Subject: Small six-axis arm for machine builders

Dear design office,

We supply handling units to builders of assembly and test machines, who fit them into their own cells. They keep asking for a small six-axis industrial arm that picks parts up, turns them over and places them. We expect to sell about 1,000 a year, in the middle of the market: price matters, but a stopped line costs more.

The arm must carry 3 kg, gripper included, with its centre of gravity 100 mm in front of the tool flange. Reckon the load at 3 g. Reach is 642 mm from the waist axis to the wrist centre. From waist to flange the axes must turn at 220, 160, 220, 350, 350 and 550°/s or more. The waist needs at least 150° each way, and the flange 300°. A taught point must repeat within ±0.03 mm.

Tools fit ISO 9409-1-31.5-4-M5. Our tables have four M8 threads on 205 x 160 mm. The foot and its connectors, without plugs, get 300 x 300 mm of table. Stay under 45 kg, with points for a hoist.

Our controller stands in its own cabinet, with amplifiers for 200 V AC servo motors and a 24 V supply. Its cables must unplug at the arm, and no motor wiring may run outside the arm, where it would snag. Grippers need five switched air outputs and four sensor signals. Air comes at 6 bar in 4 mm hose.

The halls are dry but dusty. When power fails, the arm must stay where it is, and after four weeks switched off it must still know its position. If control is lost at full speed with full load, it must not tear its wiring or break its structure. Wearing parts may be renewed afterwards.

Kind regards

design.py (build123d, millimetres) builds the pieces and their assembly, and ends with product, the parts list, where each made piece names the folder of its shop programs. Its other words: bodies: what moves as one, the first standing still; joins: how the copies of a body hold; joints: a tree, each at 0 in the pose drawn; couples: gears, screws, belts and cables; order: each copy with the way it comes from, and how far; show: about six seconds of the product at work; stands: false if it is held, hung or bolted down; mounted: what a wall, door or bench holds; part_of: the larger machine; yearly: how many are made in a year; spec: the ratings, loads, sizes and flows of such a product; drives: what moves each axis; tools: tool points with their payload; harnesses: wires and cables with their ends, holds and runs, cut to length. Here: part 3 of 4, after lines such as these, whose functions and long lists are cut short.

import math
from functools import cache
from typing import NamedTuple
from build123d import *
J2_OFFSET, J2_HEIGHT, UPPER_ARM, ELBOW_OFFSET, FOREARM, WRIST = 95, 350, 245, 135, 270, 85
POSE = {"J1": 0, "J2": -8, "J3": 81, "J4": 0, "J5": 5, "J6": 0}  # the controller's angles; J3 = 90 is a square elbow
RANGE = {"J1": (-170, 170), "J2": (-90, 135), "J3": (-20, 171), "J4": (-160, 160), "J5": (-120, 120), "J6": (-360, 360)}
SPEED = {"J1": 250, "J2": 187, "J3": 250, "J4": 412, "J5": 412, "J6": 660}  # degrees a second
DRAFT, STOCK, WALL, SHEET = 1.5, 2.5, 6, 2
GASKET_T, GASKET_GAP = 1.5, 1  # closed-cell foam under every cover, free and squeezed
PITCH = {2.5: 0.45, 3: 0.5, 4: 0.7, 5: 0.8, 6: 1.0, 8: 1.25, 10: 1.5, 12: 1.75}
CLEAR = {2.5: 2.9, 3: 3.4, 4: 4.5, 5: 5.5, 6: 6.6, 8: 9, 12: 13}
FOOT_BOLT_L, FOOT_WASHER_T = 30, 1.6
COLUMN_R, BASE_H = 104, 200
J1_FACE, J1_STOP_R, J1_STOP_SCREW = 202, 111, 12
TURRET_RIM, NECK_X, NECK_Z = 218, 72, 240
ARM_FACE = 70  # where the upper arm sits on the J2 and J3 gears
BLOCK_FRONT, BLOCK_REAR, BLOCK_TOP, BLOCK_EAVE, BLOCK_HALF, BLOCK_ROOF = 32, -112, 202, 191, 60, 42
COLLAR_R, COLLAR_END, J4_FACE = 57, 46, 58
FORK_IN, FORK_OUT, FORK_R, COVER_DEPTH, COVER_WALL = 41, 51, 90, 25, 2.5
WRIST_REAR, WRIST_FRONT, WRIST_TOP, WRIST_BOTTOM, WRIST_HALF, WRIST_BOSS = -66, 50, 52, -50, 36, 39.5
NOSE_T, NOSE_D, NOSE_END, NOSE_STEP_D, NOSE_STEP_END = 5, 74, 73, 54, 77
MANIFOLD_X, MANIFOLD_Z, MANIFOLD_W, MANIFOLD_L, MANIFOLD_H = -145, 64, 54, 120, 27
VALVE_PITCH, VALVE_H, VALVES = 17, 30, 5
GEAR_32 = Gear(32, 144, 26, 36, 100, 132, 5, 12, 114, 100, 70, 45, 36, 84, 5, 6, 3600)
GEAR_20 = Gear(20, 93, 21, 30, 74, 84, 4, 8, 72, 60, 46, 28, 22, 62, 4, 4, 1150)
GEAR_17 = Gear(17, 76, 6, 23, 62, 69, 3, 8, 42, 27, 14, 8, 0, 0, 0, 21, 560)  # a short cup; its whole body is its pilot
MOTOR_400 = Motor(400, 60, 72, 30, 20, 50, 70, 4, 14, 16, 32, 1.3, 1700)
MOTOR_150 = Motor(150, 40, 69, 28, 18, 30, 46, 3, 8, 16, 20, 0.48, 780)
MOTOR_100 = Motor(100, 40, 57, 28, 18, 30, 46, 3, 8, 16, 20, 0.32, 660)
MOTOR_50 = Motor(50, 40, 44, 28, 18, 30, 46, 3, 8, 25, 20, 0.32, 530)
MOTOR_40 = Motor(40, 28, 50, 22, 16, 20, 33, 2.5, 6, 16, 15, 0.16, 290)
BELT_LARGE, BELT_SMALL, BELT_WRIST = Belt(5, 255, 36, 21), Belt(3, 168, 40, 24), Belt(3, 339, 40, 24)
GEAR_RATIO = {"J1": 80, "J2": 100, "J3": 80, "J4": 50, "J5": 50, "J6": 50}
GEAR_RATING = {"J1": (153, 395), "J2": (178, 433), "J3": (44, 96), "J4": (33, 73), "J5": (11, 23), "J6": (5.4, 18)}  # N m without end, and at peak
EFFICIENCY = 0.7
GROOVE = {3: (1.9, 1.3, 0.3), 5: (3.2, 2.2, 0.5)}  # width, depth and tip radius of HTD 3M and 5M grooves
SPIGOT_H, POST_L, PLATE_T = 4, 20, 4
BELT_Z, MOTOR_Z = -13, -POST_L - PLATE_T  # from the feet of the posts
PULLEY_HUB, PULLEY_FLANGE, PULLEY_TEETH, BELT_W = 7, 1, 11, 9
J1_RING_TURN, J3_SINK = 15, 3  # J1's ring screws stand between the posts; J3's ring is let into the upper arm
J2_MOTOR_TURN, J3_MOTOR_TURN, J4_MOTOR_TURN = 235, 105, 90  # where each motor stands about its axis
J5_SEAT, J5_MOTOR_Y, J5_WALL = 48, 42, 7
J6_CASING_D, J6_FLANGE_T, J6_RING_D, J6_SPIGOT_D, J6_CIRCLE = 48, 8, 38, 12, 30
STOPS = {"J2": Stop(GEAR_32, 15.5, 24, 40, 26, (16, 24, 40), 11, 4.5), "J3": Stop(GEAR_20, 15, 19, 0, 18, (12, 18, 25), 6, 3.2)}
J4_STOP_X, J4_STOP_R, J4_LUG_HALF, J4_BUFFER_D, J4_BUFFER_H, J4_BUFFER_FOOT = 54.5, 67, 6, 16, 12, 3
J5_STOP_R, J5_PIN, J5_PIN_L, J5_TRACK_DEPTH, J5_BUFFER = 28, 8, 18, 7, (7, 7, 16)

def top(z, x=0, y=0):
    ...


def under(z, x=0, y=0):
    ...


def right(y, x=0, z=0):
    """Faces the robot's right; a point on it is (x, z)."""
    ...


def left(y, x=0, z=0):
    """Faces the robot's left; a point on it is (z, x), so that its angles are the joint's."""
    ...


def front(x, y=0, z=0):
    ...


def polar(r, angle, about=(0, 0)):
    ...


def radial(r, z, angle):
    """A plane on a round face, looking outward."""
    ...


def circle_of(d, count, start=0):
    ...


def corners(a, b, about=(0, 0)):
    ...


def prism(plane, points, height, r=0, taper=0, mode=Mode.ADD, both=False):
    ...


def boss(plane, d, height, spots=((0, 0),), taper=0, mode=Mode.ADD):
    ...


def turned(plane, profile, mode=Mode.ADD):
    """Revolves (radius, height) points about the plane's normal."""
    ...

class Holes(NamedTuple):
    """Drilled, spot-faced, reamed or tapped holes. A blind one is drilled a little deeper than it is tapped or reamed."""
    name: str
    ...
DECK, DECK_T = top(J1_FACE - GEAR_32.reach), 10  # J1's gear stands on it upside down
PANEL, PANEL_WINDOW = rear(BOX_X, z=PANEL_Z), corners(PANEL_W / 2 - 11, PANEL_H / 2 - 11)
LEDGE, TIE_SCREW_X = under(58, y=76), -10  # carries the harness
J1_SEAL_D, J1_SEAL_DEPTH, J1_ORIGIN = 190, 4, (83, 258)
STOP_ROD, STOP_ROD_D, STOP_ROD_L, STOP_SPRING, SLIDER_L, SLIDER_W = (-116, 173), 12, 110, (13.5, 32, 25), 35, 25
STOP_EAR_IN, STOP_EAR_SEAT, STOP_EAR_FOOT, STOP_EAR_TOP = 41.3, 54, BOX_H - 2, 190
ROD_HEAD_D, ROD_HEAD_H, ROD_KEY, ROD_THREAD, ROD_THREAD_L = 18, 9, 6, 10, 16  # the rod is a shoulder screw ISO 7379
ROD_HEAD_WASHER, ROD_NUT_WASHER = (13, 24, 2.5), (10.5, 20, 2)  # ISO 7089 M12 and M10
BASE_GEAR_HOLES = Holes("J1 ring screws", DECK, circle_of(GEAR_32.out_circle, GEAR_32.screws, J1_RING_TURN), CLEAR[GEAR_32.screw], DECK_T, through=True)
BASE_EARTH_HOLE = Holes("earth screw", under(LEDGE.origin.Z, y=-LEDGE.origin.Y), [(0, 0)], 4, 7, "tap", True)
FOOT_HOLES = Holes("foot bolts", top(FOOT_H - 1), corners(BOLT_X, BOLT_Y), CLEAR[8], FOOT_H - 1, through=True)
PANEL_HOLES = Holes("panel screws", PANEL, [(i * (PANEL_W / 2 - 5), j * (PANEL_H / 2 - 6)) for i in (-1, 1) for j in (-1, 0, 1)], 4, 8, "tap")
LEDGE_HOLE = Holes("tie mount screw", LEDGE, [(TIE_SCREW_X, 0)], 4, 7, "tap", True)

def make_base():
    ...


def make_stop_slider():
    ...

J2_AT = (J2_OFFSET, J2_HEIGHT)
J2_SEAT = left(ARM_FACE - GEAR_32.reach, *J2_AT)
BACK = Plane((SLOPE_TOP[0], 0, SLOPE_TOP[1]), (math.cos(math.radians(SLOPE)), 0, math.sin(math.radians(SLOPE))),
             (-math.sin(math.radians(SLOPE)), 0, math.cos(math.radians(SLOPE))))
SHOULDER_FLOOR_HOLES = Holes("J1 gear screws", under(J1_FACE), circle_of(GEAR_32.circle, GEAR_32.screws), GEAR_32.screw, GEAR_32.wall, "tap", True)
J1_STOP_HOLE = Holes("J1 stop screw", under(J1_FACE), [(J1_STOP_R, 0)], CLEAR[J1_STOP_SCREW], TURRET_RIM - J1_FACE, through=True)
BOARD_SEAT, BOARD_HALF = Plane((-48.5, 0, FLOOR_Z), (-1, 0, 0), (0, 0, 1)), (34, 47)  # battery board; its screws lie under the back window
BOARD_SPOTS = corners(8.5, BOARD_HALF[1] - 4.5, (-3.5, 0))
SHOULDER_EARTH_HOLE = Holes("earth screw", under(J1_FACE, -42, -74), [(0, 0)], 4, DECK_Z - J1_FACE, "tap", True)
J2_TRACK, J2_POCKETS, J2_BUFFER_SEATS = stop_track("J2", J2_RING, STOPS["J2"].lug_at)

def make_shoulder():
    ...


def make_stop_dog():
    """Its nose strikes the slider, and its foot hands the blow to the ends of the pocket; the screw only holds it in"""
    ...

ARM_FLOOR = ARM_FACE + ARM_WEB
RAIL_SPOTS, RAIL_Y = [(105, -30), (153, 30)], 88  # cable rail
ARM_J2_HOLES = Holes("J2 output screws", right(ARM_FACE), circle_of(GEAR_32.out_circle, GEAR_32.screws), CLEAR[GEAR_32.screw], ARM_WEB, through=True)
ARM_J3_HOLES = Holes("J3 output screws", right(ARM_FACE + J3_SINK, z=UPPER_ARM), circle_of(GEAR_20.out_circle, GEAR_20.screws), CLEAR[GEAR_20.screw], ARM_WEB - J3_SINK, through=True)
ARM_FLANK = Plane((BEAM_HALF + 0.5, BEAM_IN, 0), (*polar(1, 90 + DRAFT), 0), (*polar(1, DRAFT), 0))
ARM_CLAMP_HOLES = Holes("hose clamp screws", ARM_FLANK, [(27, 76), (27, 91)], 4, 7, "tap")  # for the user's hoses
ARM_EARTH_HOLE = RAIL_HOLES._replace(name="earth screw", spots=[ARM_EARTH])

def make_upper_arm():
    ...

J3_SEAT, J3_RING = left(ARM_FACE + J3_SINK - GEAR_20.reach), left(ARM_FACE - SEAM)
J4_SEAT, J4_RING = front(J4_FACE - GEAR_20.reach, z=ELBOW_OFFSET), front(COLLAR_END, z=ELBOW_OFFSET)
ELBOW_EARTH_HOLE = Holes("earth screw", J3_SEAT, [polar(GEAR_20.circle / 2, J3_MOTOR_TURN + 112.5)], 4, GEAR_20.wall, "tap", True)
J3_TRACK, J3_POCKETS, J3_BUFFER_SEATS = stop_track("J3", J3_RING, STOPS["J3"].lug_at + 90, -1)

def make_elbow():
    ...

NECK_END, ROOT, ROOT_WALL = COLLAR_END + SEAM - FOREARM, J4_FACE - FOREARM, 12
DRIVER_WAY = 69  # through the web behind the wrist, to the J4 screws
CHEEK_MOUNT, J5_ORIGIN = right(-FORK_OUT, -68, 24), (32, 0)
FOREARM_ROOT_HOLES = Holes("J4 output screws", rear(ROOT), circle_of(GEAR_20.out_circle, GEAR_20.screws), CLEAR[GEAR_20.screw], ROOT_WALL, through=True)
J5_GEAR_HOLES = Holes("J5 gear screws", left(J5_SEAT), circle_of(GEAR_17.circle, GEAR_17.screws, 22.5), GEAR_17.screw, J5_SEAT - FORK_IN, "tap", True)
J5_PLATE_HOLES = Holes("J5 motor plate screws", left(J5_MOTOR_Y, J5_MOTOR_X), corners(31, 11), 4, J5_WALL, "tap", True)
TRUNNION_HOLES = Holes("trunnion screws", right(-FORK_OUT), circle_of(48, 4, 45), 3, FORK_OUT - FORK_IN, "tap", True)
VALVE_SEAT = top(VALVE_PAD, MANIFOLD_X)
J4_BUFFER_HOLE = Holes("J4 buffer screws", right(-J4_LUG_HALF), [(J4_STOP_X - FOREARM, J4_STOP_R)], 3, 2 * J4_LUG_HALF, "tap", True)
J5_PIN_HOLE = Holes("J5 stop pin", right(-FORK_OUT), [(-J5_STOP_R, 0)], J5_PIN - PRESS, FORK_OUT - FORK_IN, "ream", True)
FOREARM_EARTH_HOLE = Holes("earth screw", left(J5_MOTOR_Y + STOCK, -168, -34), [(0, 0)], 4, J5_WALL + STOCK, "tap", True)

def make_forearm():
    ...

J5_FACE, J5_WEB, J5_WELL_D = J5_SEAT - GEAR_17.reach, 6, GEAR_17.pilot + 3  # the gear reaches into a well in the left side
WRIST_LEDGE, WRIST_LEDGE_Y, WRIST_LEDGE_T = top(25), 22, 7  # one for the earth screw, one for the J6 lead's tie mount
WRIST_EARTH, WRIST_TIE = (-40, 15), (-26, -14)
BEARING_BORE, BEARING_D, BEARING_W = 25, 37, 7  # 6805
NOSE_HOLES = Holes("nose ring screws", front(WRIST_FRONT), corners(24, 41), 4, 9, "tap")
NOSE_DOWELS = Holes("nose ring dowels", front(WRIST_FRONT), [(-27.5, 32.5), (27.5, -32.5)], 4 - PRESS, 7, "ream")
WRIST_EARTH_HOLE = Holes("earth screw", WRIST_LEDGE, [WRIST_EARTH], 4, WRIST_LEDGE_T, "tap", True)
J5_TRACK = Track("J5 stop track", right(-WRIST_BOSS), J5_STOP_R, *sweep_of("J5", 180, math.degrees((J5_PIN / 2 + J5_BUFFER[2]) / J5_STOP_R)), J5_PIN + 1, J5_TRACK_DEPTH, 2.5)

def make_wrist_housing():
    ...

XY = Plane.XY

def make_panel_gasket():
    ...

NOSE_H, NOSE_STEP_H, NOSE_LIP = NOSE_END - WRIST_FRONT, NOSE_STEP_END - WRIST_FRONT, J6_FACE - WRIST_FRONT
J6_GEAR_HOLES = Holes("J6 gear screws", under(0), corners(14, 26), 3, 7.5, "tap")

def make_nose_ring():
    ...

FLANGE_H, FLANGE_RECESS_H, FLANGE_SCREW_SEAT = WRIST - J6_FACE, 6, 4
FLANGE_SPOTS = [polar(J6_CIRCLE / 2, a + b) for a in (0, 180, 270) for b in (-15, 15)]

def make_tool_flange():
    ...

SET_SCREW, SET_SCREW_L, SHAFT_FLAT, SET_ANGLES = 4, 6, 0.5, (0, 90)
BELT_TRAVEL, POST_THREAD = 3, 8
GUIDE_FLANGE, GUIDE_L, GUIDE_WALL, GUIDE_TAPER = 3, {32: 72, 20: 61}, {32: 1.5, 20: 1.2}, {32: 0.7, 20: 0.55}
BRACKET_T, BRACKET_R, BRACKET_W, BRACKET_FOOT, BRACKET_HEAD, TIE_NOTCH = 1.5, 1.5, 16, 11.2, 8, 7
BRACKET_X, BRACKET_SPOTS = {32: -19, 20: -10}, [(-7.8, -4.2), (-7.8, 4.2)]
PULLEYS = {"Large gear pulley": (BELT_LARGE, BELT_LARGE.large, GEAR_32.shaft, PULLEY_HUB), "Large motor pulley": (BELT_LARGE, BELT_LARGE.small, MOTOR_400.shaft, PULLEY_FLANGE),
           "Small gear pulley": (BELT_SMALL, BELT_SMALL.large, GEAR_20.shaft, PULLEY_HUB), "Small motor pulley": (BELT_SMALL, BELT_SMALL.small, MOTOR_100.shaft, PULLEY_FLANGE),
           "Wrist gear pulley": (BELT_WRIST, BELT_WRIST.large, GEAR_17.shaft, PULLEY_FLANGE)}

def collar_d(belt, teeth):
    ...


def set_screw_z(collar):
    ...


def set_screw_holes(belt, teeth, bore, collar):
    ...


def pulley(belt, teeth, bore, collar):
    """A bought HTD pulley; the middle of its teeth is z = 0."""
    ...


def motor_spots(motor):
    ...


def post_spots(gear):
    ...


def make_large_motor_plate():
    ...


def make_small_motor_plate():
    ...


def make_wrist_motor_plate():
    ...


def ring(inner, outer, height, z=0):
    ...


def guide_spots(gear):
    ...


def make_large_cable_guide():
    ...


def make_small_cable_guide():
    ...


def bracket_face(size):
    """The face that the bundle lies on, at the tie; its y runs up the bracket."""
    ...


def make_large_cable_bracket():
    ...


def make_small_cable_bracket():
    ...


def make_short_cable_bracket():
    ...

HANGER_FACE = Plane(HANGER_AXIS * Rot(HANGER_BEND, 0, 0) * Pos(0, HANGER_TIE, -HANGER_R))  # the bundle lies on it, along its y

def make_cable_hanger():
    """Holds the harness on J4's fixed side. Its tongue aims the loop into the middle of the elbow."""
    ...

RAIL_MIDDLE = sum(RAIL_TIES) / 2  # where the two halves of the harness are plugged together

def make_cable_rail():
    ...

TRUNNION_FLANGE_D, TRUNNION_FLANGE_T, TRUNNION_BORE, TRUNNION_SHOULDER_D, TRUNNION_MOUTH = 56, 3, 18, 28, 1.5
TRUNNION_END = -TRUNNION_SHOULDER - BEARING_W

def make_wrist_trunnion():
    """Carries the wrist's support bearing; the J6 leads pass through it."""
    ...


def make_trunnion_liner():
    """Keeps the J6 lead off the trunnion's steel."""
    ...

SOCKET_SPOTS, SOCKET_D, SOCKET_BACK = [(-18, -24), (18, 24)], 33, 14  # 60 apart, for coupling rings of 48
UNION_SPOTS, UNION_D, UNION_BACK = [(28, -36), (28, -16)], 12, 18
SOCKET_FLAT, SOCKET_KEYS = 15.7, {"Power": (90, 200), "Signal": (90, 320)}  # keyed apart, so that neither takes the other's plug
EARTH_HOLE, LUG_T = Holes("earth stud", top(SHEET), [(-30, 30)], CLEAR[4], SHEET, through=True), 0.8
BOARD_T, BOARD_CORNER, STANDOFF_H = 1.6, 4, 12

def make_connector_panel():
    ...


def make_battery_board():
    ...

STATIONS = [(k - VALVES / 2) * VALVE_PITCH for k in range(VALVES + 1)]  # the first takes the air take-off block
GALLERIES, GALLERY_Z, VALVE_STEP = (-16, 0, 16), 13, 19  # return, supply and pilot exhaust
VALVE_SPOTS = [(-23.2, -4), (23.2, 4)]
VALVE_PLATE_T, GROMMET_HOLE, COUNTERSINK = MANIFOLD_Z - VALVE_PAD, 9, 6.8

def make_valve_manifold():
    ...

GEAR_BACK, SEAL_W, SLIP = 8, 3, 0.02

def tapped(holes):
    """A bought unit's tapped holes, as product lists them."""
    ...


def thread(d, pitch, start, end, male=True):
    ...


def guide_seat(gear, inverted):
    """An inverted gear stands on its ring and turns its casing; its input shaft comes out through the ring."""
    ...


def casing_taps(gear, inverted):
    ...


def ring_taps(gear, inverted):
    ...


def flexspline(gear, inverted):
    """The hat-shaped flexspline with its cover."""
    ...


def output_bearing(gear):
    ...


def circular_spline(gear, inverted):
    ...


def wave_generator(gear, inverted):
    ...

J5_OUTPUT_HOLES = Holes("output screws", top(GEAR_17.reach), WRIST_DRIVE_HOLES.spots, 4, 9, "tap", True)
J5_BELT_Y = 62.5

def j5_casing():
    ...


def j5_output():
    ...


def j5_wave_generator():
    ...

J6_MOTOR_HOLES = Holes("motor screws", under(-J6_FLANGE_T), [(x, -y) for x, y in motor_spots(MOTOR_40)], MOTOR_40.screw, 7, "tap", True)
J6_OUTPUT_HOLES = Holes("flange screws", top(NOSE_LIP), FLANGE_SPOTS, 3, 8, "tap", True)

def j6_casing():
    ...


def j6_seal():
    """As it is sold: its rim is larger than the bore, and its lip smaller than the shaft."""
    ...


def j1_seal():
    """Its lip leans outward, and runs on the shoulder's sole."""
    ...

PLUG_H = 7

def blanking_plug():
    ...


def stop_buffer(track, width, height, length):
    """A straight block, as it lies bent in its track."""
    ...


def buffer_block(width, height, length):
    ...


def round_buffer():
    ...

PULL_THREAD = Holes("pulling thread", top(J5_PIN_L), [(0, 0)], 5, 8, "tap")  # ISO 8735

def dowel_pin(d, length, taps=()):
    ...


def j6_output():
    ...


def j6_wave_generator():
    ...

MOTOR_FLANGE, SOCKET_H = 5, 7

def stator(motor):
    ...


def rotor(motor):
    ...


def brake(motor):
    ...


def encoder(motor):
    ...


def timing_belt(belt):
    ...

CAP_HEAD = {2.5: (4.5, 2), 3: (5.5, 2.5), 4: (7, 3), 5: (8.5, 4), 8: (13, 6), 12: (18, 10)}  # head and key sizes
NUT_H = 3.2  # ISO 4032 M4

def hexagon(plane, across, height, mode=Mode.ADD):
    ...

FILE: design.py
def screw(standard, d, length):
    head, key = CAP_HEAD[d]
    shank = [(0, -length), (0.38 * d, -length), (d / 2, 0.12 * d - length)]
    with BuildPart() as part:
        if standard == "ISO4762":
            turned(XY, [*shank, (d / 2, 0), (head / 2, 0), (head / 2, 0.9 * d), (0.45 * head, d), (0, d)])
            hexagon(top(d), key, -0.55 * d, Mode.SUBTRACT)
        elif standard == "ISO7380":
            turned(XY, [*shank, (d / 2, 0), (0.95 * d, 0), (0.95 * d, 0.08 * d), (0.86 * d, 0.22 * d), (0.4 * d, 0.55 * d), (0, 0.55 * d)])
            hexagon(top(0.55 * d), key - 0.5, -0.4 * d, Mode.SUBTRACT)
        elif standard == "ISO10642":
            turned(XY, [*shank, (d / 2, -0.62 * d), (1.12 * d, 0), (0, 0)])
            hexagon(XY, key - 0.5, -0.4 * d, Mode.SUBTRACT)
        else:
            turned(XY, [*shank, (d / 2, 0), (0, 0)])
            hexagon(XY, d / 2, -d / 2, Mode.SUBTRACT)
    return part.part


INSERT_D = 29
INSERTS = {"Power": (2, 5.8, 2.4, "600 V 20 A, the middle one leading"), "Signal": (4, 3.2, 1, "250 V 5 A")}  # rings round the middle contact, their pitch, the pins' size
CONTACTS = {name: [(0, 0), *[spot for k in range(1, rings + 1) for spot in circle_of(2 * k * pitch, 6 * k)]] for name, (rings, pitch, _, _) in INSERTS.items()}
INSERT_RIB = [(INSERT_D / 2, 4), (INSERT_D / 2 + 1, 4), (INSERT_D / 2 + 1, 1), (INSERT_D / 2, 1)]


def receptacle(keys):
    with BuildPart() as part:
        turned(XY, [(INSERT_D / 2, 3 - SOCKET_BACK), (SOCKET_D / 2, 3 - SOCKET_BACK), (SOCKET_D / 2, 0), (20.5, 0), (20.5, 3), (18, 3), (18, 20), (16, 20), (16, 6),
                    (INSERT_D / 2, 6), *INSERT_RIB])
        prism(XY, corners(8, 1, (0, SOCKET_FLAT + 1)), -SOCKET_BACK, mode=Mode.SUBTRACT)
        boss(top(6), 2.4, 14, [polar(16, angle) for angle in keys])
    return part.part


def contact_insert(name):
    with BuildPart() as part:
        turned(XY, [(0, 6), (INSERT_D / 2, 6), *INSERT_RIB, (INSERT_D / 2, -SOCKET_BACK), (0, -SOCKET_BACK)])
        boss(top(6), INSERTS[name][2], 9, CONTACTS[name])
        if name == "Power":
            boss(top(6), INSERTS[name][2], 11)  # earth makes first and breaks last
    return part.part


def jam_nut(d, across, height):
    with BuildPart() as part:
        hexagon(XY, across, height)
        boss(XY, d, height, mode=Mode.SUBTRACT)
    return part.part


def lock_nut(d, across, height, collar):
    with BuildPart() as part:
        add(jam_nut(d, across, height))
        add(ring(d, across - 1, collar, height))
    return part.part


def stop_rod():
    with BuildPart() as part:
        boss(XY, ROD_HEAD_D, ROD_HEAD_H)
        boss(XY, STOP_ROD_D - SLIP, -STOP_ROD_L)
        boss(top(-STOP_ROD_L), ROD_THREAD, -ROD_THREAD_L)
        ends = part.edges().sort_by(Axis.Z)
        chamfer([ends[0], ends[-1]], 1)
        hexagon(top(ROD_HEAD_H), ROD_KEY, -5, Mode.SUBTRACT)
    return part.part


def fitting(d, thread_length, across, height, collet=0):
    """A threaded stem under a hexagon; a collet makes it a push-in fitting."""
    with BuildPart() as part:
        boss(XY, d, -thread_length)
        hexagon(XY, across, height)
        if collet:
            boss(top(height), 8, collet)
    return part.part


def pillar(d, thread_length, across, height, tapped_length=7):
    with BuildPart() as part:
        add(fitting(d, thread_length, across, height))
        boss(top(height), d, -tapped_length, mode=Mode.SUBTRACT)
    return part.part


def airway(body):
    """A fitting with a bore along its axis."""
    with BuildPart() as part:
        add(body)
        boss(top(-30), AIR_BORE, 90, mode=Mode.SUBTRACT)
    return part.part


def silencer():
    with BuildPart() as part:
        turned(XY, [(0, -7), (5, -7), (5, 0), (7.5, 0), (7.5, 27), (6, 29), (0, 29)])
    return part.part


ELBOW_STEM, AIR_BORE = 6, 2.5


def air_elbow():
    with BuildPart() as part:
        boss(top(ELBOW_STEM), 9.5, 16)
        fillet(part.edges().sort_by(Axis.Z)[-1], 3)
        turned(front(0, z=ELBOW_STEM + 10), [(0, 0), (4.2, 0), (4.2, 5), (5.2, 6), (5.2, 14), (3.5, 14), (3.5, 15.5), (5, 15.5), (5, 17), (2, 17), (2, 7), (0, 7)])
        boss(top(ELBOW_STEM), AIR_BORE + 0.5, 12, mode=Mode.SUBTRACT)
        boss(front(0, z=ELBOW_STEM + 10), AIR_BORE, 7, mode=Mode.SUBTRACT)
    return part.part


VALVE_PORT = Holes("work port", top(VALVE_H), [(0, 0)], 5, 6, "tap", True)


def valve(solenoid=True):
    # Valves, plugs and fittings come with their own gaskets, which are left out
    half, wide = MANIFOLD_W / 2 - 0.5, VALVE_PITCH / 2 - 0.3
    with BuildPart() as part:
        prism(XY, corners(half, wide), VALVE_STEP, 1.5)
        prism(right(0), [(-19, VALVE_STEP), (19, VALVE_STEP), (17, VALVE_H - 3), (9, VALVE_H), (-17, VALVE_H)], wide, both=True)
        boss(XY, CLEAR[2.5], VALVE_STEP, VALVE_SPOTS, mode=Mode.SUBTRACT)
        VALVE_PORT.cut()
        if solenoid:
            boss(front(half), 3, -1, [(-4.5, 4), (4.5, VALVE_STEP - 4)], mode=Mode.SUBTRACT)  # the end cap's screws
            boss(top(VALVE_H - 3), 4.5, 3.5, [(12.5, 0)])  # manual override
    return part.part


DUCT_W, DUCT_HALF = 12, (VALVES + 1) * VALVE_PITCH / 2
DUCT_GLAND = Plane((-DUCT_W / 2, DUCT_HALF - 9, VALVE_STEP + 6), (0, 1, 0), (0, 0, 1))


def valve_duct():
    """Plugs on to the backs of the valves; its lead is sealed in, and the hand's input socket is at its right end."""
    with BuildPart() as part:
        prism(top(1), corners(DUCT_W / 2, DUCT_HALF, (-DUCT_W / 2, 0)), VALVE_STEP - 1, 1.5)
        boss(DUCT_GLAND, 8, -6)
        turned(right(-DUCT_HALF, -DUCT_W / 2, 10), [(0, 0), (5.5, 0), (5.5, 5), (7, 5), (7, 11), (4.5, 11), (4.5, 5), (0, 5)])
    return part.part


UNION_L, UNION_H = 32, 7.5
UNION_X = RAIL_MIDDLE - RAIL_SPOTS[0][0]


def hose_union():
    """A straight push-in union on a foot; the foot's screw is at the origin."""
    with BuildPart() as part:
        prism(XY, corners(UNION_X / 2 + 5, 5, (UNION_X / 2, 0)), 2, 3)
        prism(top(2), corners(5, 2, (UNION_X, 0)), 2)
        boss(front(UNION_X - UNION_L / 2, z=UNION_H), 9.5, UNION_L)
        boss(front(UNION_X - UNION_L / 2, z=UNION_H), AIR_BORE, UNION_L, mode=Mode.SUBTRACT)
        boss(XY, CLEAR[4], 2, mode=Mode.SUBTRACT)
    return part.part


ELBOW_MOUNT = Plane((BLOCK_REAR + 8, -36, 76), (0, 0, 1), (1, 0, 0))


def tie_mount(screwed=False):
    with BuildPart() as part:
        prism(XY, corners(11, 6.5, (-4.5, 0)) if screwed else corners(6.5, 6.5), 2, 1.5)
        if screwed:
            boss(XY, CLEAR[4], 2, LEDGE_HOLE.spots, mode=Mode.SUBTRACT)
        prism(top(2), corners(4, 4), 3.5)
        prism(top(2), corners(2, 4), 1.8, mode=Mode.SUBTRACT)
    return part.part


def grommet():
    r, t = GROMMET_HOLE / 2, VALVE_PLATE_T
    with BuildPart() as part:
        turned(XY, [(1.8, -1.5), (r + 1.5, -1.5), (r + 1.5, 0), (r, 0), (r, t), (r + 1, t), (r, t + 1.5), (1.8, t + 1.5)])
    return part.part


# ================================================================ the links' frames in the pose drawn
TABLE_Z = FOOT_BOLT_L - FOOT_WASHER_T - FOOT_HOLES.depth  # the sole is bolted to a table, which is left out
BASE = Pos(0, 0, TABLE_Z) * Rot(0, 0, -90)
SHOULDER = BASE * Rot(0, 0, POSE["J1"])
ARM = SHOULDER * Pos(J2_OFFSET, 0, J2_HEIGHT) * Rot(0, POSE["J2"], 0)
ELBOW = ARM * Pos(0, 0, UPPER_ARM) * Rot(0, POSE["J3"] - 90, 0)
FORE = ELBOW * Pos(FOREARM, 0, ELBOW_OFFSET) * Rot(POSE["J4"], 0, 0)
HAND = FORE * Rot(0, POSE["J5"], 0)
TOOL = HAND * Rot(POSE["J6"], 0, 0)
FLIP = Rot(180, 0, 0)

WHITE, CAST, SHEET_ALUMINIUM, BAR_ALUMINIUM = "#e4e4dc paint", "aluminium A356", "aluminium 5052-H32", "aluminium 6061-T6"  # the foundry tempers its castings to T6
SCREW_NAMES = {"ISO4762": "Cap screw", "ISO7380": "Button screw", "ISO10642": "Countersunk screw", "ISO4026": "Set screw"}
pieces, builders, places = {}, {}, {}
bodies, joints, couples, drives, joins, order, motors, ties, mounts, earths = {"base": []}, [], [], [], [], [], {}, {}, {}, {}


def at(frame, x=0, y=0, z=0):
    return [round(v, 3) for v in (frame * Pos(x, y, z)).position]


def way(frame, x=0, y=0, z=1):
    return [round(v, 6) for v in (frame * Pos(x, y, z)).position - frame.position]


def made(name, builder, material, finish):
    pieces[name], builders[name] = {"folder": name.lower().replace(" ", "_"), "material": material, "finish": finish}, builder
    return name


def bought(name, builder, article, finish, **facts):
    pieces[name], builders[name] = {"bought": article, "finish": finish, **facts}, builder
    return name


def copy(name, body, place):
    places.setdefault(name, []).append(place)
    bodies.setdefault(body, []).append(f"{name}-{len(places[name])}")
    return bodies[body][-1]


def copies(name):
    piece = builders[name]()
    return [place * piece for place in places[name]]


def put(names, frame, travel, steps=order):
    """A step of assembly: the copies come in along the frame's z."""
    steps.append({"put": names, "from": way(frame), "travel": travel} if steps else {"put": names})
    return names


def lead_in(name, *moves):
    """A step of assembly by several straight moves, listed from the copy's place outward."""
    order.append({"put": [name], "path": list(moves)})
    return name


def fit(name, body, place, travel=60, steps=order, side=None):
    return put([copy(name, body, place)], side or place, travel, steps)[0]


def put_group(name, steps, frame, travel):
    order.append({"group": name, "steps": steps})
    put([f"@{name}"], frame, travel)

def screws(body, frame, spots, d, length, standard="ISO4762", steps=order, finish="blackened steel", way_in=None, lock=" with thread lock"):
    """Screws whose heads bear on the frame's xy plane. way_in: the moves for each spot, where they are brought in through a window."""
    name = bought(f"{SCREW_NAMES[standard]} M{d}x{length}{lock}", lambda: screw(standard, d, length), f"{standard} M{d}x{length}", finish)
    if way_in:
        return [lead_in(copy(name, body, frame * Pos(*spot)), *way_in(*spot)) for spot in spots]
    return put([copy(name, body, frame * Pos(*spot)) for spot in spots], frame, length + 2, steps)


def hinge(name, on, moves, frame):
    joints.append({"name": name, "type": "hinge", "on": on, "moves": moves, "at": at(frame), "axis": way(frame)})
    if name in RANGE:
        joints[-1]["range"] = [end - POSE[name] for end in RANGE[name]]


def built_aside(name, first, frame, travel):
    """The steps from first on are done on the bench; what they make then goes on as one."""
    steps, order[first:] = order[first:], []
    put_group(name, steps, frame, travel)


def fit_pulley(name, body, place, steps, side=None):
    belt, teeth, bore, collar = sizes = PULLEYS[name]
    grams = round(0.0021 * (((belt.tip(teeth) - GROOVE[belt.pitch][1]) ** 2 - bore ** 2) * PULLEY_TEETH + (collar_d(belt, teeth) ** 2 - bore ** 2) * collar))
    bought(name, lambda: pulley(*sizes), f"timing pulley HTD {belt.pitch}M, {teeth} teeth, for a {BELT_W} mm belt, bored {bore} H7", "aluminium", material=BAR_ALUMINIUM,
           grams=grams, threads=[each for holes in set_screw_holes(*sizes) for each in tapped(holes)])
    wheel = fit(name, body, place, 30, steps, side)
    for angle in SET_ANGLES:
        seat = radial(bore / 2 - SHAFT_FLAT + SET_SCREW_L, set_screw_z(collar), angle)
        screws(body, place * seat.location, [(0, 0)], SET_SCREW, SET_SCREW_L, "ISO4026", steps)
        steps[-1]["travel"] = 22
    return wheel


def servo(joint, motor, body, frame, steps):
    """Starts or goes on with a group: the motor, with its brake and encoder, comes from behind."""
    article = f"AC servo motor {motor.watts} W 200 V 3000 rpm (6000 at most), {motor.square} mm frame, with 24 V brake {motor.brake_nm} N m and 17-bit absolute encoder"
    parts = [("stator", stator, body, "black paint", 0.55), ("rotor", rotor, f"{joint} rotor", "steel", 0.2),
             ("brake", brake, body, "dark grey paint", 0.2), ("encoder", encoder, body, "black plastic", 0.05)]
    unit = put([copy(bought(f"Servo {motor.watts} W {part}", lambda build=build: build(motor), article, finish, grams=share * motor.grams), on, frame)
                for part, build, on, finish, share in parts], frame * FLIP, 40, steps)
    hinge(f"{joint} rotor", body, f"{joint} rotor", frame)
    motors[joint] = (motor, frame, unit)
    return unit


def drive(joint, ratio, gear_rated, gear_peak):
    """N m at the joint: what the motor gives through the gearing (three times that at peak), or the gear's rating where that is less."""
    motor, _, unit = motors[joint]
    torque = math.floor(10 * motor.watts / (100 * math.pi) * ratio * EFFICIENCY) / 10
    drives.append({"joint": joint, "by": unit[:2], "rated": min(torque, gear_rated), "peak": min(math.floor(3 * torque), gear_peak), "speed": SPEED[joint], "brake": True})


def belt_piece(belt):
    return bought(f"Timing belt {belt.length} {belt.pitch}M", lambda: timing_belt(belt), f"toothed belt HTD {belt.length}-{belt.pitch}M-{BELT_W}", "black rubber",
                  material="rubber CR", grams=round(belt.length * belt.pitch * 0.007))


def fit_bracket(size, tie, body, frame, steps=order):
    builder = {"Large": make_large_cable_bracket, "Small": make_small_cable_bracket, "Short": make_short_cable_bracket}[size]
    bracket = fit(made(f"{size} cable bracket", builder, "steel DC01", "zinc steel"), body, frame, 40, steps)
    screws(body, frame * Pos(0, 0, BRACKET_T), BRACKET_SPOTS, 3, 6 if tie.endswith("in") else 10, steps=steps)
    ties[tie] = (bracket, frame * bracket_face(size).location)


def drive_parts(joint):
    if joint in ("J1", "J2"):
        return "Large", GEAR_32, MOTOR_400, BELT_LARGE
    return "Small", GEAR_20, MOTOR_150 if joint == "J3" else MOTOR_100, BELT_SMALL


def gear_ratio(joint):
    """Turns of the input for one of the output: one more than the gear's number where the ring is the output."""
    return GEAR_RATIO[joint] + (joint in ("J2", "J3", "J4"))


def hollow_gear(joint, casing_body, seat, ring_body, ring_seat, stage, steps):
    """A gear with its pulley and cable guide, built on the bench.

    seat, ring_seat: the gear's frame on the bodies that its casing and its ring are screwed to; stage: the frame of the belt stage.
    """
    size, gear, _, _ = drive_parts(joint)
    article = f"strain wave reducer size {gear.size} ratio {GEAR_RATIO[joint]}, hollow shaft, with crossed roller bearing"
    shaft, inverted = f"{joint} input", joint == "J1"

    def part(name, builder, on, frame, finish, share, taps=(), **facts):
        threads = {"threads": [each for holes in taps for each in tapped(holes)]} if taps else {}
        return copy(bought(f"{joint} {name}", builder, article, finish, grams=round(share * gear.grams), **threads, **facts), on, frame)

    unit = put([part("flexspline", lambda: flexspline(gear, inverted), casing_body, seat, "steel", 0.27, casing_taps(gear, inverted)),
                part("crossed roller bearing", lambda: output_bearing(gear), casing_body, seat, "steel", 0.25),
                part("lip seal", lambda: ring(gear.ring + 0.06, gear.ring + 4.06, SEAL_W, gear.height - SEAL_W), casing_body, seat, "black rubber", 0.003, material="rubber NBR"),
                part("circular spline", lambda: circular_spline(gear, inverted), ring_body, ring_seat, "blackened steel", 0.35, ring_taps(gear, inverted)),
                part("wave generator", lambda: wave_generator(gear, inverted), shaft, seat, "steel", 0.127)], seat, 0, steps)
    wheel = fit_pulley(f"{size} gear pulley", shaft, stage * Pos(0, 0, BELT_Z) * Rot(0, 0, 90) * FLIP, steps)
    driven, frame = (casing_body, seat) if inverted else (ring_body, ring_seat)
    flange = frame * guide_seat(gear, inverted).plane.location
    fit(made(f"{size} cable guide", make_large_cable_guide if size == "Large" else make_small_cable_guide, "acetal (POM)", "white plastic"), driven, flange, 90, steps)
    screws(driven, flange * Pos(0, 0, GUIDE_FLANGE), guide_spots(gear)[:1 if joint in ("J1", "J4") else 3], 3, 10, steps=steps)
    hinge(shaft, ring_body if inverted else casing_body, shaft, stage)
    couples.append({"follows": shaft, "drive": joint, "ratio": gear_ratio(joint) * (-1 if joint in ("J1", "J3") else 1), "between": [unit[4], unit[0 if inverted else 3]], "unit": True})
    return wheel, flange * Pos(BRACKET_X[gear.size], 0, GUIDE_FLANGE)


def motor_posts(gear, body, stage, steps=order):
    d, across, deep = gear.post_screw, gear.post_screw + 3, POST_THREAD + 1
    name = bought(f"Motor post M{d}", lambda: pillar(d, POST_THREAD, across, POST_L, deep), f"steel hexagon standoff M{d} x {POST_L}, male and female", "zinc steel",
                  grams=round(0.0068 * across ** 2 * POST_L), threads=thread(d, PITCH[d], 0, -POST_THREAD) + thread(d, PITCH[d], POST_L, POST_L - deep, False))
    put([copy(name, body, stage * Pos(*spot) * FLIP) for spot in post_spots(gear)], stage * FLIP, 40, steps)


def belt_stage(joint, body, stage, wheel, motor_turn=0, plate_way=((0, 0, -150),)):
    """Belt, plate and motor follow the gear from behind; the motor is then drawn outward with a spring balance, and the plate clamped."""
    size, gear, motor, belt = drive_parts(joint)
    behind, steps = stage * FLIP, []
    band = fit(belt_piece(belt), body, stage * Pos(0, 0, BELT_Z), 170, side=behind)
    made(f"{size} motor plate", make_large_motor_plate if size == "Large" else make_small_motor_plate, "mild steel S235", "zinc steel")
    lead_in(copy(f"{size} motor plate", body, stage * Pos(0, 0, MOTOR_Z)), *[way(stage, *move) for move in plate_way])
    back = stage * Pos(0, 0, MOTOR_Z) * FLIP
    screws(body, back, post_spots(gear), gear.post_screw, 12)
    seat = back * Pos(BRACKET_X[gear.size], 0)
    if joint == "J4":
        hanger = lead_in(copy(made("Cable hanger", make_cable_hanger, "steel DC01", "zinc steel"), body, seat), way(seat, z=65), way(seat, 45, 0, 0), way(seat, 0, -120, 0))
        screws(body, seat * Pos(0, 0, SHEET), BRACKET_SPOTS, 3, 6)
        ties["J4 in"] = (hanger, seat * HANGER_FACE.location)
    elif joint != "J1":  # J1's harness is tied to a ledge of the base
        fit_bracket(size, f"{joint} in", body, seat)

    face = stage * Pos(belt.centres, 0, MOTOR_Z) * Rot(0, 0, motor_turn)
    servo(joint, motor, body, face, steps)
    pinion = fit_pulley(f"{size} motor pulley", f"{joint} rotor", face * Pos(0, 0, BELT_Z - MOTOR_Z), steps)
    put_group(f"{joint} motor", steps, behind, 170)
    screws(body, face * Pos(0, 0, -MOTOR_FLANGE) * Rot(0, 0, 90) * FLIP, motor_spots(motor), motor.screw, 10)
    couples.append({"follows": f"{joint} rotor", "drive": f"{joint} input", "between": [pinion, wheel], "belt": band})


def hollow_drive(joint, body, seat, driven, output, **motor_way):
    """The gear goes in from the output side, with its pulley, cable guide and motor posts on it."""
    gear, steps = drive_parts(joint)[1], []
    stage = seat * Pos(0, 0, -gear.pilot_h)
    wheel, bracket_seat = hollow_gear(joint, body, seat, driven, output, stage, steps)
    if joint == "J4":
        fit_bracket("Short", "J4 out", driven, bracket_seat, steps)
    motor_posts(gear, body, stage, steps)
    put_group(f"{joint} gear", steps, seat, 90)
    screws(body, seat * Pos(0, 0, gear.height), circle_of(gear.circle, gear.screws), gear.screw, gear.height + 9)
    belt_stage(joint, body, stage, wheel, **motor_way)


def buffers(joint, builder, sizes, shore, seats, body, housing):
    """Each is bonded, and is captive once the next link is on."""
    name = bought(f"{joint} stop buffer", lambda: builder(*sizes), "urethane bumper block {} x {} x {}, {}".format(*sizes, shore),
                  "#c98a2b plastic", material="TPU", grams=round(0.0012 * math.prod(sizes), 1))
    for pad in put([copy(name, body, seat) for seat in seats], seats[0], sizes[1] + 8):
        joins.append([pad, housing, "glue"])


def press_pins(kind, holes, length, sunk, body, frame, housing, taps=()):
    d = round(holes.d)
    article = f"hardened pull dowel ISO 8735, {d} m6 x {length}, tapped M{taps[0].d}" if taps else f"hardened dowel pin ISO 8734, {d} m6 x {length}"
    name = bought(f"{kind} {d}x{length}", lambda: dowel_pin(d, length, taps), article, "steel", material="bearing steel 100Cr6",
                  grams=round(0.00616 * (d * d * length - sum(tap.d ** 2 * tap.depth for tap in taps)), 1), **({"threads": tapped(*taps)} if taps else {}))
    for pin in put([copy(name, body, frame * place) for place in holes.places(-sunk)], frame * holes.plane.location, max(length, sunk) + 4):
        joins.append([pin, housing, "press"])


def screw_mount(name, body, place):
    bought("Screwed tie mount", lambda: tie_mount(True), "cable tie mount for one M4 screw", "white plastic", material="PA6", grams=0.8)
    mounts[name] = (fit("Screwed tie mount", body, place, 70), place)
    screws(body, place * Pos(0, 0, 2), LEDGE_HOLE.spots, 4, 8, "ISO7380", finish="stainless steel")


def earth_screw(body, seat, out):
    """Each link has a screw of its own for the earth lug, on a toothed washer and bare metal. out: the way the wire leaves."""
    bought("Toothed lock washer", lambda: ring(4.3, 8, 0.5), "toothed lock washer DIN 6798 A 4.3", "zinc steel", material="spring steel", grams=0.15)
    fit("Toothed lock washer", body, seat, 30)
    name = screws(body, seat * Pos(0, 0, 0.5 + LUG_T), [(0, 0)], 4, 8, finish="zinc steel", lock="")[0]
    earths[body] = {"on": name, "by": "ring M4", "at": at(seat, z=0.5), "out": out, "row": way(seat)}


def fit_gasket(name, builder, body, seat):
    """Lays the gasket, and gives the frame in which the cover sits on it."""
    fit(made(name, builder, "foam", "grey rubber"), body, seat, 50)
    return seat * Pos(0, 0, GASKET_GAP)


def cover(name, builder, gasket_builder, body, frame, holes, standard="ISO7380", plug=None):
    seat, steps = fit_gasket(name.rsplit(" ", 1)[0] + " gasket", gasket_builder, body, frame * holes.plane.location), [] if plug else order
    fit(made(name, builder, SHEET_ALUMINIUM, WHITE), body, seat, 50, steps)
    if plug:
        screws(body, seat * plug.plane.location, plug.spots, 4, 8, steps=steps, finish="stainless steel")
        fit(bought("Nut M4", lambda: jam_nut(4, 7, NUT_H), "ISO4032 M4", "stainless steel"), body, seat * Pos(*plug.spots[0]) * FLIP, 10, steps)
        put_group(name.lower(), steps, seat, 50)
    screws(body, seat * Pos(0, 0, SHEET), holes.spots, holes.d, 10, standard, finish="stainless steel")


# ---------------------------------------------------------------- base, with J1's stop
base = fit(made("Base", make_base, CAST, WHITE), "base", BASE)
screw_mount("base", "base", BASE * LEDGE.location)
earth_screw("base", BASE * BASE_EARTH_HOLE.places()[0], way(BASE, -0.8, 0.6, 0))
rod = BASE * Pos(STOP_ROD[0], 0, STOP_ROD[1])
fit(made("Stop slider", make_stop_slider, "steel C45", "blackened steel"), "base", rod)
bought("J1 stop buffer", lambda: ring(*STOP_SPRING), "urethane bumper tube {} x {} x {}, 95 Shore A".format(*STOP_SPRING), "black rubber", material="TPU", grams=20)
put([copy("J1 stop buffer", "base", rod * plane.location) for plane in (left(SLIDER_L / 2), right(-SLIDER_L / 2))], BASE, 60)
head_seat, nut_seat = rod * right(-STOP_EAR_SEAT).location, rod * left(STOP_EAR_SEAT).location
fit(bought("Washer M12", lambda: ring(*ROD_HEAD_WASHER), "ISO7089 M12", "zinc steel"), "base", head_seat, 10)
rod_name = bought(f"Stop rod {STOP_ROD_D}x{STOP_ROD_L}", stop_rod, f"shoulder screw ISO 7379, {STOP_ROD_D} f9 x {STOP_ROD_L}, M{ROD_THREAD}, class 12.9", "blackened steel",
                  grams=122, threads=thread(ROD_THREAD, PITCH[ROD_THREAD], -STOP_ROD_L, -STOP_ROD_L - ROD_THREAD_L))
fit(rod_name, "base", head_seat * Pos(0, 0, ROD_HEAD_WASHER[2]), STOP_ROD_L + ROD_THREAD_L + 4)
fit(bought("Washer M10", lambda: ring(*ROD_NUT_WASHER), "ISO7089 M10", "zinc steel"), "base", nut_seat, ROD_THREAD_L + 4)
bought("Lock nut M10", lambda: lock_nut(ROD_THREAD, 16, 8.4, 3), "ISO7040 M10", "zinc steel")  # done up only until the play is gone: more would bend the ears
fit("Lock nut M10", "base", nut_seat * Pos(0, 0, ROD_NUT_WASHER[2]), ROD_THREAD_L + 4)
bought("J1 face seal", j1_seal, f"axial lip seal {J1_SEAL_D - 10} x {J1_SEAL_D} x 6.5", "black rubber", material="rubber NBR", grams=18)
joins.append([fit("J1 face seal", "base", BASE * Pos(0, 0, BASE_H - J1_SEAL_DEPTH), 20), base, "press"])

# ---------------------------------------------------------------- shoulder, J1 and J2: every screw of J1's gear is driven from below
main_line, steps, stage = len(order), [], BASE * DECK.offset(-DECK_T).location
shoulder = copy(made("Shoulder", make_shoulder, CAST, WHITE), "shoulder", SHOULDER)
order.append({"put": [shoulder]})
hinge("J1", "base", "shoulder", BASE * Pos(0, 0, J1_FACE))
sole = SHOULDER * Rot(0, 0, 90) * under(J1_FACE).location
wheel, bracket_seat = hollow_gear("J1", "shoulder", sole, "base", BASE * Rot(0, 0, J1_RING_TURN) * under(J1_FACE).location, stage, steps)
put_group("J1 gear", steps, sole, 40)
screws("shoulder", sole * Pos(0, 0, GEAR_32.height), SHOULDER_FLOOR_HOLES.spots, 5, 35)
fit(made("Stop dog", make_stop_dog, "steel C45", "blackened steel"), "shoulder", SHOULDER * Pos(J1_STOP_R, 0, J1_FACE), 40, side=sole)
screws("shoulder", SHOULDER * Pos(0, 0, TURRET_RIM), J1_STOP_HOLE.spots, J1_STOP_SCREW, 25, lock=" class 12.9 with thread lock")
built_aside("shoulder", main_line, SHOULDER, 90)
screws("base", stage * FLIP, BASE_GEAR_HOLES.spots, 5, 20)
motor_posts(GEAR_32, "base", stage)
belt_stage("J1", "base", stage, wheel)

deck = SHOULDER * BOARD_SEAT.location
bought("Board standoff", lambda: pillar(3, 6, 5.5, STANDOFF_H), "hexagon standoff M3 x 12, male and female", "brass", grams=2.5,
       threads=thread(3, 0.5, 0, -6) + thread(3, 0.5, STANDOFF_H, STANDOFF_H - 7, False))
put([copy("Board standoff", "shoulder", deck * Pos(*spot)) for spot in BOARD_SPOTS], deck, 20)
earth_screw("shoulder", SHOULDER * SHOULDER_EARTH_HOLE.places(-SHOULDER_EARTH_HOLE.depth)[0] * FLIP, way(SHOULDER, -0.8, 0.6, 0))
board = lead_in(copy(made("Battery board", make_battery_board, "FR4", "green plastic"), "shoulder", deck * Pos(0, 0, STANDOFF_H)),
                way(SHOULDER, z=30), way(SHOULDER, 56, -43, 0), way(SHOULDER, z=87), way(SHOULDER * BACK.location, z=150))
screws("shoulder", deck * Pos(0, 0, STANDOFF_H + BOARD_T), BOARD_SPOTS, 3, 6)
fit_bracket("Large", "J1 out", "shoulder", bracket_seat)

hinge("J2", "shoulder", "upper arm", SHOULDER * left(ARM_FACE, *J2_AT).location)
hollow_drive("J2", "shoulder", SHOULDER * J2_SEAT.location * Rot(0, 0, J2_MOTOR_TURN), "upper arm", ARM * left(J2_SEAT.origin.Y).location,
             plate_way=((0, 0, -100), (11, 4, 0), (0, 0, -60)))
buffers("J2", buffer_block, STOPS["J2"].buffer, "70 Shore D", [SHOULDER * seat.location for seat in J2_BUFFER_SEATS], "shoulder", shoulder)

# ---------------------------------------------------------------- upper arm
main_line = len(order)
upper_arm = copy(made("Upper arm", make_upper_arm, CAST, WHITE), "upper arm", ARM)
order.append({"put": [upper_arm]})
rail_top = ARM * left(RAIL_Y + SHEET).location
rail = fit(made("Cable rail", make_cable_rail, "steel DC01", "zinc steel"), "upper arm", ARM * left(RAIL_Y).location)
bought("Hose union", hose_union, "push-in union for 4 mm hose, with fixing foot", "nickel", material="brass C360", grams=12)
union_seats = [rail_top * Pos(*spot) * Rot(0, 0, turn) for spot, turn in zip(RAIL_SPOTS, (0, 180))]
unions = put([copy("Hose union", "upper arm", seat) for seat in union_seats], rail_top, 40)
screws("upper arm", rail_top * Pos(0, 0, 2), RAIL_SPOTS, 4, 10, "ISO7380", finish="stainless steel")
earth_screw("upper arm", ARM * ARM_EARTH_HOLE.places()[0], way(ARM, -1, 0, 0))
screws("upper arm", ARM * ARM_FLANK.location, ARM_CLAMP_HOLES.spots, 4, 6, "ISO7380", finish="stainless steel")
built_aside("upper arm", main_line, ARM * left(0).location, 40)
arm_screws = screws("upper arm", ARM * left(ARM_FLOOR).location, ARM_J2_HOLES.spots, 5, 20)

# ---------------------------------------------------------------- connector panel, once the base harness that hangs on it is drawn in
panel = fit_gasket("Panel gasket", make_panel_gasket, "base", BASE * PANEL.location)
steps, outside, inside = [], panel * Pos(0, 0, SHEET), panel * Rot(0, 180, 0)
fit(made("Connector panel", make_connector_panel, "steel DC01", "zinc steel"), "base", panel, steps=steps)
for (name, keys), spot in zip(SOCKET_KEYS.items(), SOCKET_SPOTS):
    article = f"circular jam-nut receptacle, {len(CONTACTS[name])} contacts, {INSERTS[name][3]}, keys {keys[1] - keys[0]} degrees apart"
    unit = [bought(f"{name} socket", lambda keys=keys: receptacle(keys), article, "aluminium", grams=30, threads=thread(SOCKET_D, 1.5, 0, 3 - SOCKET_BACK)),
            bought(f"{name} contact insert", lambda name=name: contact_insert(name), article, "black plastic", material="PBT-GF30", grams=30)]
    put([copy(piece, "base", outside * Pos(*spot)) for piece in unit], outside, 25, steps)
bought("Socket nut", lambda: jam_nut(SOCKET_D, 36, 5), "jam nut M33x1.5", "aluminium", grams=8, threads=thread(SOCKET_D, 1.5, 0, 5, False))
bought("Air union", lambda: airway(fitting(UNION_D, UNION_BACK, 14, 4, 8)), "push-in bulkhead union for 4 mm hose", "nickel", grams=14, threads=thread(UNION_D, 1, 0, -UNION_BACK))
bought("Union nut", lambda: jam_nut(UNION_D, 14, 4), "jam nut M12x1", "nickel", grams=2, threads=thread(UNION_D, 1, 0, 4, False))
put([copy("Air union", "base", outside * Pos(*spot)) for spot in UNION_SPOTS], outside, 25, steps)
for nut, spots in (("Socket nut", SOCKET_SPOTS), ("Union nut", UNION_SPOTS)):
    put([copy(nut, "base", inside * Pos(-x, y) * Rot(0, 0, 30)) for x, y in spots], inside, 25, steps)
earth_seat = inside * Pos(-EARTH_HOLE.spots[0][0], EARTH_HOLE.spots[0][1], NUT_H)
earth_stud = screws("base", outside, EARTH_HOLE.spots, 4, 12, steps=steps, finish="zinc steel", lock="")[0]
bought("Nut M4", lambda: jam_nut(4, 7, NUT_H), "ISO4032 M4", "stainless steel")
for lift in (-NUT_H, LUG_T):  # one nut holds the stud, the other the lug
    fit("Nut M4", "base", earth_seat * Pos(0, 0, lift), 12, steps)
put_group("connector panel", steps, outside, 40)
screws("base", outside, PANEL_HOLES.spots, 4, 10, "ISO7380", finish="stainless steel")

# ---------------------------------------------------------------- the elbow with J3 and J4 is built aside
main_line = len(order)
elbow = copy(made("Elbow", make_elbow, CAST, WHITE), "elbow", ELBOW)
order.append({"put": [elbow]})
bought("Tie mount", tie_mount, "self-adhesive cable tie mount 13 x 13", "white plastic", material="PA6", grams=0.6)  # holds leads that don't move
mounts["elbow"] = (lead_in(copy("Tie mount", "elbow", ELBOW * ELBOW_MOUNT.location), way(ELBOW, 25, 0, 10), way(ELBOW, 0, -90, 0)), ELBOW * ELBOW_MOUNT.location)
joins.append([mounts["elbow"][0], elbow, "glue"])
earth_screw("elbow", ELBOW * ELBOW_EARTH_HOLE.places(-GEAR_20.wall)[0] * FLIP, way(ELBOW, -0.6, 0, 0.8))
hinge("J3", "upper arm", "elbow", ELBOW * left(ARM_FACE).location)
hinge("J4", "elbow", "forearm", ELBOW * front(J4_FACE, z=ELBOW_OFFSET).location)
hollow_drive("J3", "elbow", ELBOW * J3_SEAT.location * Rot(0, 0, J3_MOTOR_TURN), "upper arm", ARM * left(J3_SEAT.origin.Y, z=UPPER_ARM).location, motor_turn=180)
hollow_drive("J4", "elbow", ELBOW * J4_SEAT.location * Rot(0, 0, J4_MOTOR_TURN), "forearm", FORE * front(ROOT - GEAR_20.reach).location * Rot(0, 0, 90),
             plate_way=((0, 0, -71), (-24, 0, 0), (0, 120, 0)))
buffers("J3", buffer_block, STOPS["J3"].buffer, "70 Shore D", [ELBOW * seat.location for seat in J3_BUFFER_SEATS], "elbow", elbow)
built_aside("elbow", main_line, ARM * right(0).location, 40)
screws("upper arm", ARM * left(ARM_FLOOR, z=UPPER_ARM).location, ARM_J3_HOLES.spots, 4, 20)

# ---------------------------------------------------------------- forearm and J5
main_line = len(order)
forearm = copy(made("Forearm", make_forearm, CAST, WHITE), "forearm", FORE)
order.append({"put": [forearm]})
bought("J4 stop buffer", round_buffer, f"round urethane bumper {J4_BUFFER_D} x {J4_BUFFER_H}, 95 Shore A, counterbored for M3 on a moulded-in steel washer", "black rubber", material="TPU", grams=3)
for seat in (FORE * J4_BUFFER_HOLE.places()[0], FORE * J4_BUFFER_HOLE.places(-J4_BUFFER_HOLE.depth)[0] * FLIP):
    fit("J4 stop buffer", "forearm", seat, 50)
    screws("forearm", seat * Pos(0, 0, J4_BUFFER_FOOT), [(0, 0)], 3, 8, "ISO7380", finish="stainless steel")
screw_mount("cheek", "forearm", FORE * CHEEK_MOUNT.location)
earth_screw("forearm", FORE * FOREARM_EARTH_HOLE.places(-FOREARM_EARTH_HOLE.depth)[0] * FLIP, way(FORE))
built_aside("forearm", main_line, FORE * front(0).location, 60)
screws("forearm", FORE * front(ROOT + ROOT_WALL).location, FOREARM_ROOT_HOLES.spots, 4, 20)
bought("Blanking plug", blanking_plug, f"rubber blanking plug for a {DRIVER_WAY} mm hole", "grey rubber", material="rubber NBR", grams=22)
joins.append([fit("Blanking plug", "forearm", FORE * front(-FORK_R - PLUG_H).location, 160), forearm, "press"])

main_line = len(order)
wrist = copy(made("Wrist housing", make_wrist_housing, CAST, WHITE), "wrist", HAND)
order.append({"put": [wrist]})
track_floor, half_buffer = HAND * J5_TRACK.plane.offset(-J5_TRACK_DEPTH).location, math.degrees(J5_BUFFER[2] / 2 / J5_STOP_R)
buffers("J5", lambda *sizes: stop_buffer(J5_TRACK, *sizes), J5_BUFFER, "70 Shore D",
        [track_floor * Rot(0, 0, angle) for angle in (J5_TRACK.start + half_buffer, J5_TRACK.end - half_buffer)], "wrist", wrist)
press_pins("Dowel pin", NOSE_DOWELS, 10, 6, "wrist", HAND, wrist)
screw_mount("wrist", "wrist", HAND * WRIST_LEDGE.location * Pos(*WRIST_TIE))
earth_screw("wrist", HAND * WRIST_EARTH_HOLE.places()[0], way(HAND, 0.96, -0.28, 0))
built_aside("wrist housing", main_line, FORE * front(0).location, 140)
hinge("J5", "forearm", "wrist", FORE * left(WRIST_BOSS).location)

gear_side, cable_side, seat = FORE * left(0).location, FORE * right(-FORK_OUT).location, FORE * right(J5_SEAT).location
article = f"strain wave reducer size {GEAR_17.size} ratio {GEAR_RATIO['J5']}, short cup, sealed, with input shaft and crossed roller bearing"
j5_gear = put([copy(bought("J5 circular spline", j5_casing, article, "steel", grams=0.6 * GEAR_17.grams), "forearm", seat),
               copy(bought("J5 flexspline", j5_output, article, "blackened steel", grams=0.3 * GEAR_17.grams, threads=tapped(J5_OUTPUT_HOLES)), "wrist", HAND * right(J5_SEAT).location),
               copy(bought("J5 wave generator", j5_wave_generator, article, "steel", grams=0.1 * GEAR_17.grams), "J5 input", seat),
               copy(bought("J5 lip seal", lambda: ring(GEAR_17.ring + 0.06, GEAR_17.ring + 4.06, SEAL_W, GEAR_17.pilot_h - SEAL_W), article, "black rubber",
                           material="rubber NBR", grams=1), "forearm", seat)], gear_side, 40)
screws("forearm", FORE * left(J5_SEAT + GEAR_17.height).location, J5_GEAR_HOLES.spots, 3, 12)
screws("wrist", HAND * right(J5_FACE - J5_WEB).location, J5_OUTPUT_HOLES.spots, 4, 14)
# The trunnion's flange keeps the stop pin in. To free the wrist, the trunnion is jacked off with two M3 screws and the pin drawn by its thread.
press_pins("Stop pin", J5_PIN_HOLE, J5_PIN_L, J5_PIN_L, "forearm", FORE, forearm, [PULL_THREAD])

steps, race = [], cable_side * Pos(0, 0, TRUNNION_END)
trunnion = fit(made("Wrist trunnion", make_wrist_trunnion, "steel C45", "blackened steel"), "forearm", cable_side, steps=steps)
article = f"sealed deep groove ball bearing 6805-2RS, {BEARING_BORE} x {BEARING_D} x {BEARING_W}"

rings = put([copy(bought("Wrist bearing inner ring", lambda: ring(BEARING_BORE, 28.8, BEARING_W), article, "steel", grams=11), "forearm", race),
             copy(bought("Wrist bearing outer ring", lambda: ring(29.2, BEARING_D, BEARING_W), article, "steel", grams=11), "wrist", race)], race * FLIP, 12, steps)
joins += [[rings[0], trunnion, "press"], [rings[1], wrist, "glue"]]  # the outer ring slides in with a releasable retaining compound
liner = fit(made("Trunnion liner", make_trunnion_liner, "acetal (POM)", "white plastic"), "forearm", cable_side * Pos(0, 0, TRUNNION_FLANGE_T), 30, steps)
joins.append([liner, trunnion, "press"])
put_group("trunnion", steps, cable_side, 30)
screws("forearm", cable_side * Pos(0, 0, TRUNNION_FLANGE_T), TRUNNION_HOLES.spots, 3, 10, "ISO7380", finish="stainless steel")  # round heads, as the J6 wires pass over them

steps, face = [], FORE * J5_PLATE_HOLES.plane.location * Rot(0, 0, 90)
fit(made("Wrist motor plate", make_wrist_motor_plate, "mild steel S235", "zinc steel"), "forearm", face)
screws("forearm", FORE * J5_PLATE_HOLES.plane.offset(PLATE_T).location, J5_PLATE_HOLES.spots, 4, 10)
servo("J5", MOTOR_50, "forearm", face, steps)
pinion = fit_pulley("Small motor pulley", "J5 rotor", face * Pos(0, 0, J5_BELT_Y - J5_MOTOR_Y), steps)
put_group("J5 motor", steps, cable_side, 125)
screws("forearm", face * Pos(0, 0, -MOTOR_FLANGE) * Rot(0, 0, 90) * FLIP, motor_spots(MOTOR_50), 3, 10)
band = fit(belt_piece(BELT_WRIST), "forearm", FORE * left(J5_BELT_Y).location * Rot(0, 0, -90), 20)
wheel = fit_pulley("Wrist gear pulley", "J5 input", FORE * right(J5_BELT_Y).location, order, gear_side)
hinge("J5 input", "forearm", "J5 input", FORE * left(J5_SEAT).location)
couples += [{"follows": "J5 input", "drive": "J5", "ratio": -GEAR_RATIO["J5"], "between": [j5_gear[2], j5_gear[1]], "unit": True},
            {"follows": "J5 rotor", "drive": "J5 input", "between": [pinion, wheel], "belt": band}]

# ---------------------------------------------------------------- J6: nose ring, gear, motor and flange go in as one
steps, nose, output = [], HAND * front(WRIST_FRONT).location, TOOL * front(WRIST_FRONT).location
hinge("J6", "wrist", "flange", nose * Pos(0, 0, NOSE_LIP))
nose_ring = fit(made("Nose ring", make_nose_ring, "steel C45", "#7a6c5c steel"), "wrist", nose, steps=steps)
bought("J6 lip seal", j6_seal, "shaft lip seal 38 x 48 x 3", "black rubber", material="rubber NBR", grams=3)
joins.append([fit("J6 lip seal", "wrist", nose * Pos(0, 0, NOSE_LIP - SEAL_W), 30, steps, nose * FLIP), nose_ring, "press"])
article = f"strain wave reducer size 14 ratio {GEAR_RATIO['J6']}, cup, with crossed roller bearing"
j6_gear = put([copy(bought("J6 circular spline", j6_casing, article, "steel", grams=170, threads=tapped(J6_MOTOR_HOLES)), "wrist", nose),
               copy(bought("J6 flexspline", j6_output, article, "blackened steel", grams=100, threads=tapped(J6_OUTPUT_HOLES)), "flange", output),
               copy(bought("J6 wave generator", j6_wave_generator, article, "steel", grams=30), "J6 rotor", nose)], nose * FLIP, 40, steps)
screws("wrist", nose * under(-J6_FLANGE_T).location, J6_GEAR_HOLES.spots, 3, 14, steps=steps)
# The flat drives the wave generator and a releasable compound keeps it there; liquid gasket under the motor holds the grease in
joins.append([j6_gear[2], servo("J6", MOTOR_40, "wrist", nose * Pos(0, 0, -J6_FLANGE_T), steps)[1], "glue"])
screws("wrist", nose * under(-J6_FLANGE_T - MOTOR_FLANGE).location, J6_MOTOR_HOLES.spots, 2.5, 10, steps=steps)
flange = fit(made("Tool flange", make_tool_flange, "steel C45", "#7a6c5c steel"), "flange", output * Pos(0, 0, NOSE_LIP), 20, steps)
screws("flange", output * Pos(0, 0, NOSE_LIP + FLANGE_H - FLANGE_SCREW_SEAT), FLANGE_SPOTS, 3, 16, steps=steps)
put_group("J6 unit", steps, nose, 110)
screws("wrist", nose * Pos(0, 0, NOSE_T), NOSE_HOLES.spots, 4, 12, finish="stainless steel")
couples.append({"follows": "J6 rotor", "drive": "J6", "ratio": -GEAR_RATIO["J6"], "between": [j6_gear[2], j6_gear[1]], "unit": True})

for joint in ("J1", "J2", "J3", "J4"):
    drive(joint, gear_ratio(joint) * drive_parts(joint)[3].ratio, *GEAR_RATING[joint])
drive("J5", GEAR_RATIO["J5"] * BELT_WRIST.ratio, *GEAR_RATING["J5"])
drive("J6", GEAR_RATIO["J6"], *GEAR_RATING["J6"])

# ---------------------------------------------------------------- valve set
steps, pad = [], FORE * VALVE_SEAT.location
block = pad * Pos(0, 0, VALVE_PLATE_T)
stations = [block * Pos(0, y, MANIFOLD_H) for y in STATIONS]
fit(made("Valve manifold", make_valve_manifold, BAR_ALUMINIUM, "aluminium"), "forearm", block, steps=steps)
bought("Gallery plug", lambda: fitting(10, 7, 12, 3.5), "screw plug M10 with seal", "nickel", grams=6, threads=thread(10, 1.5, 0, -7))
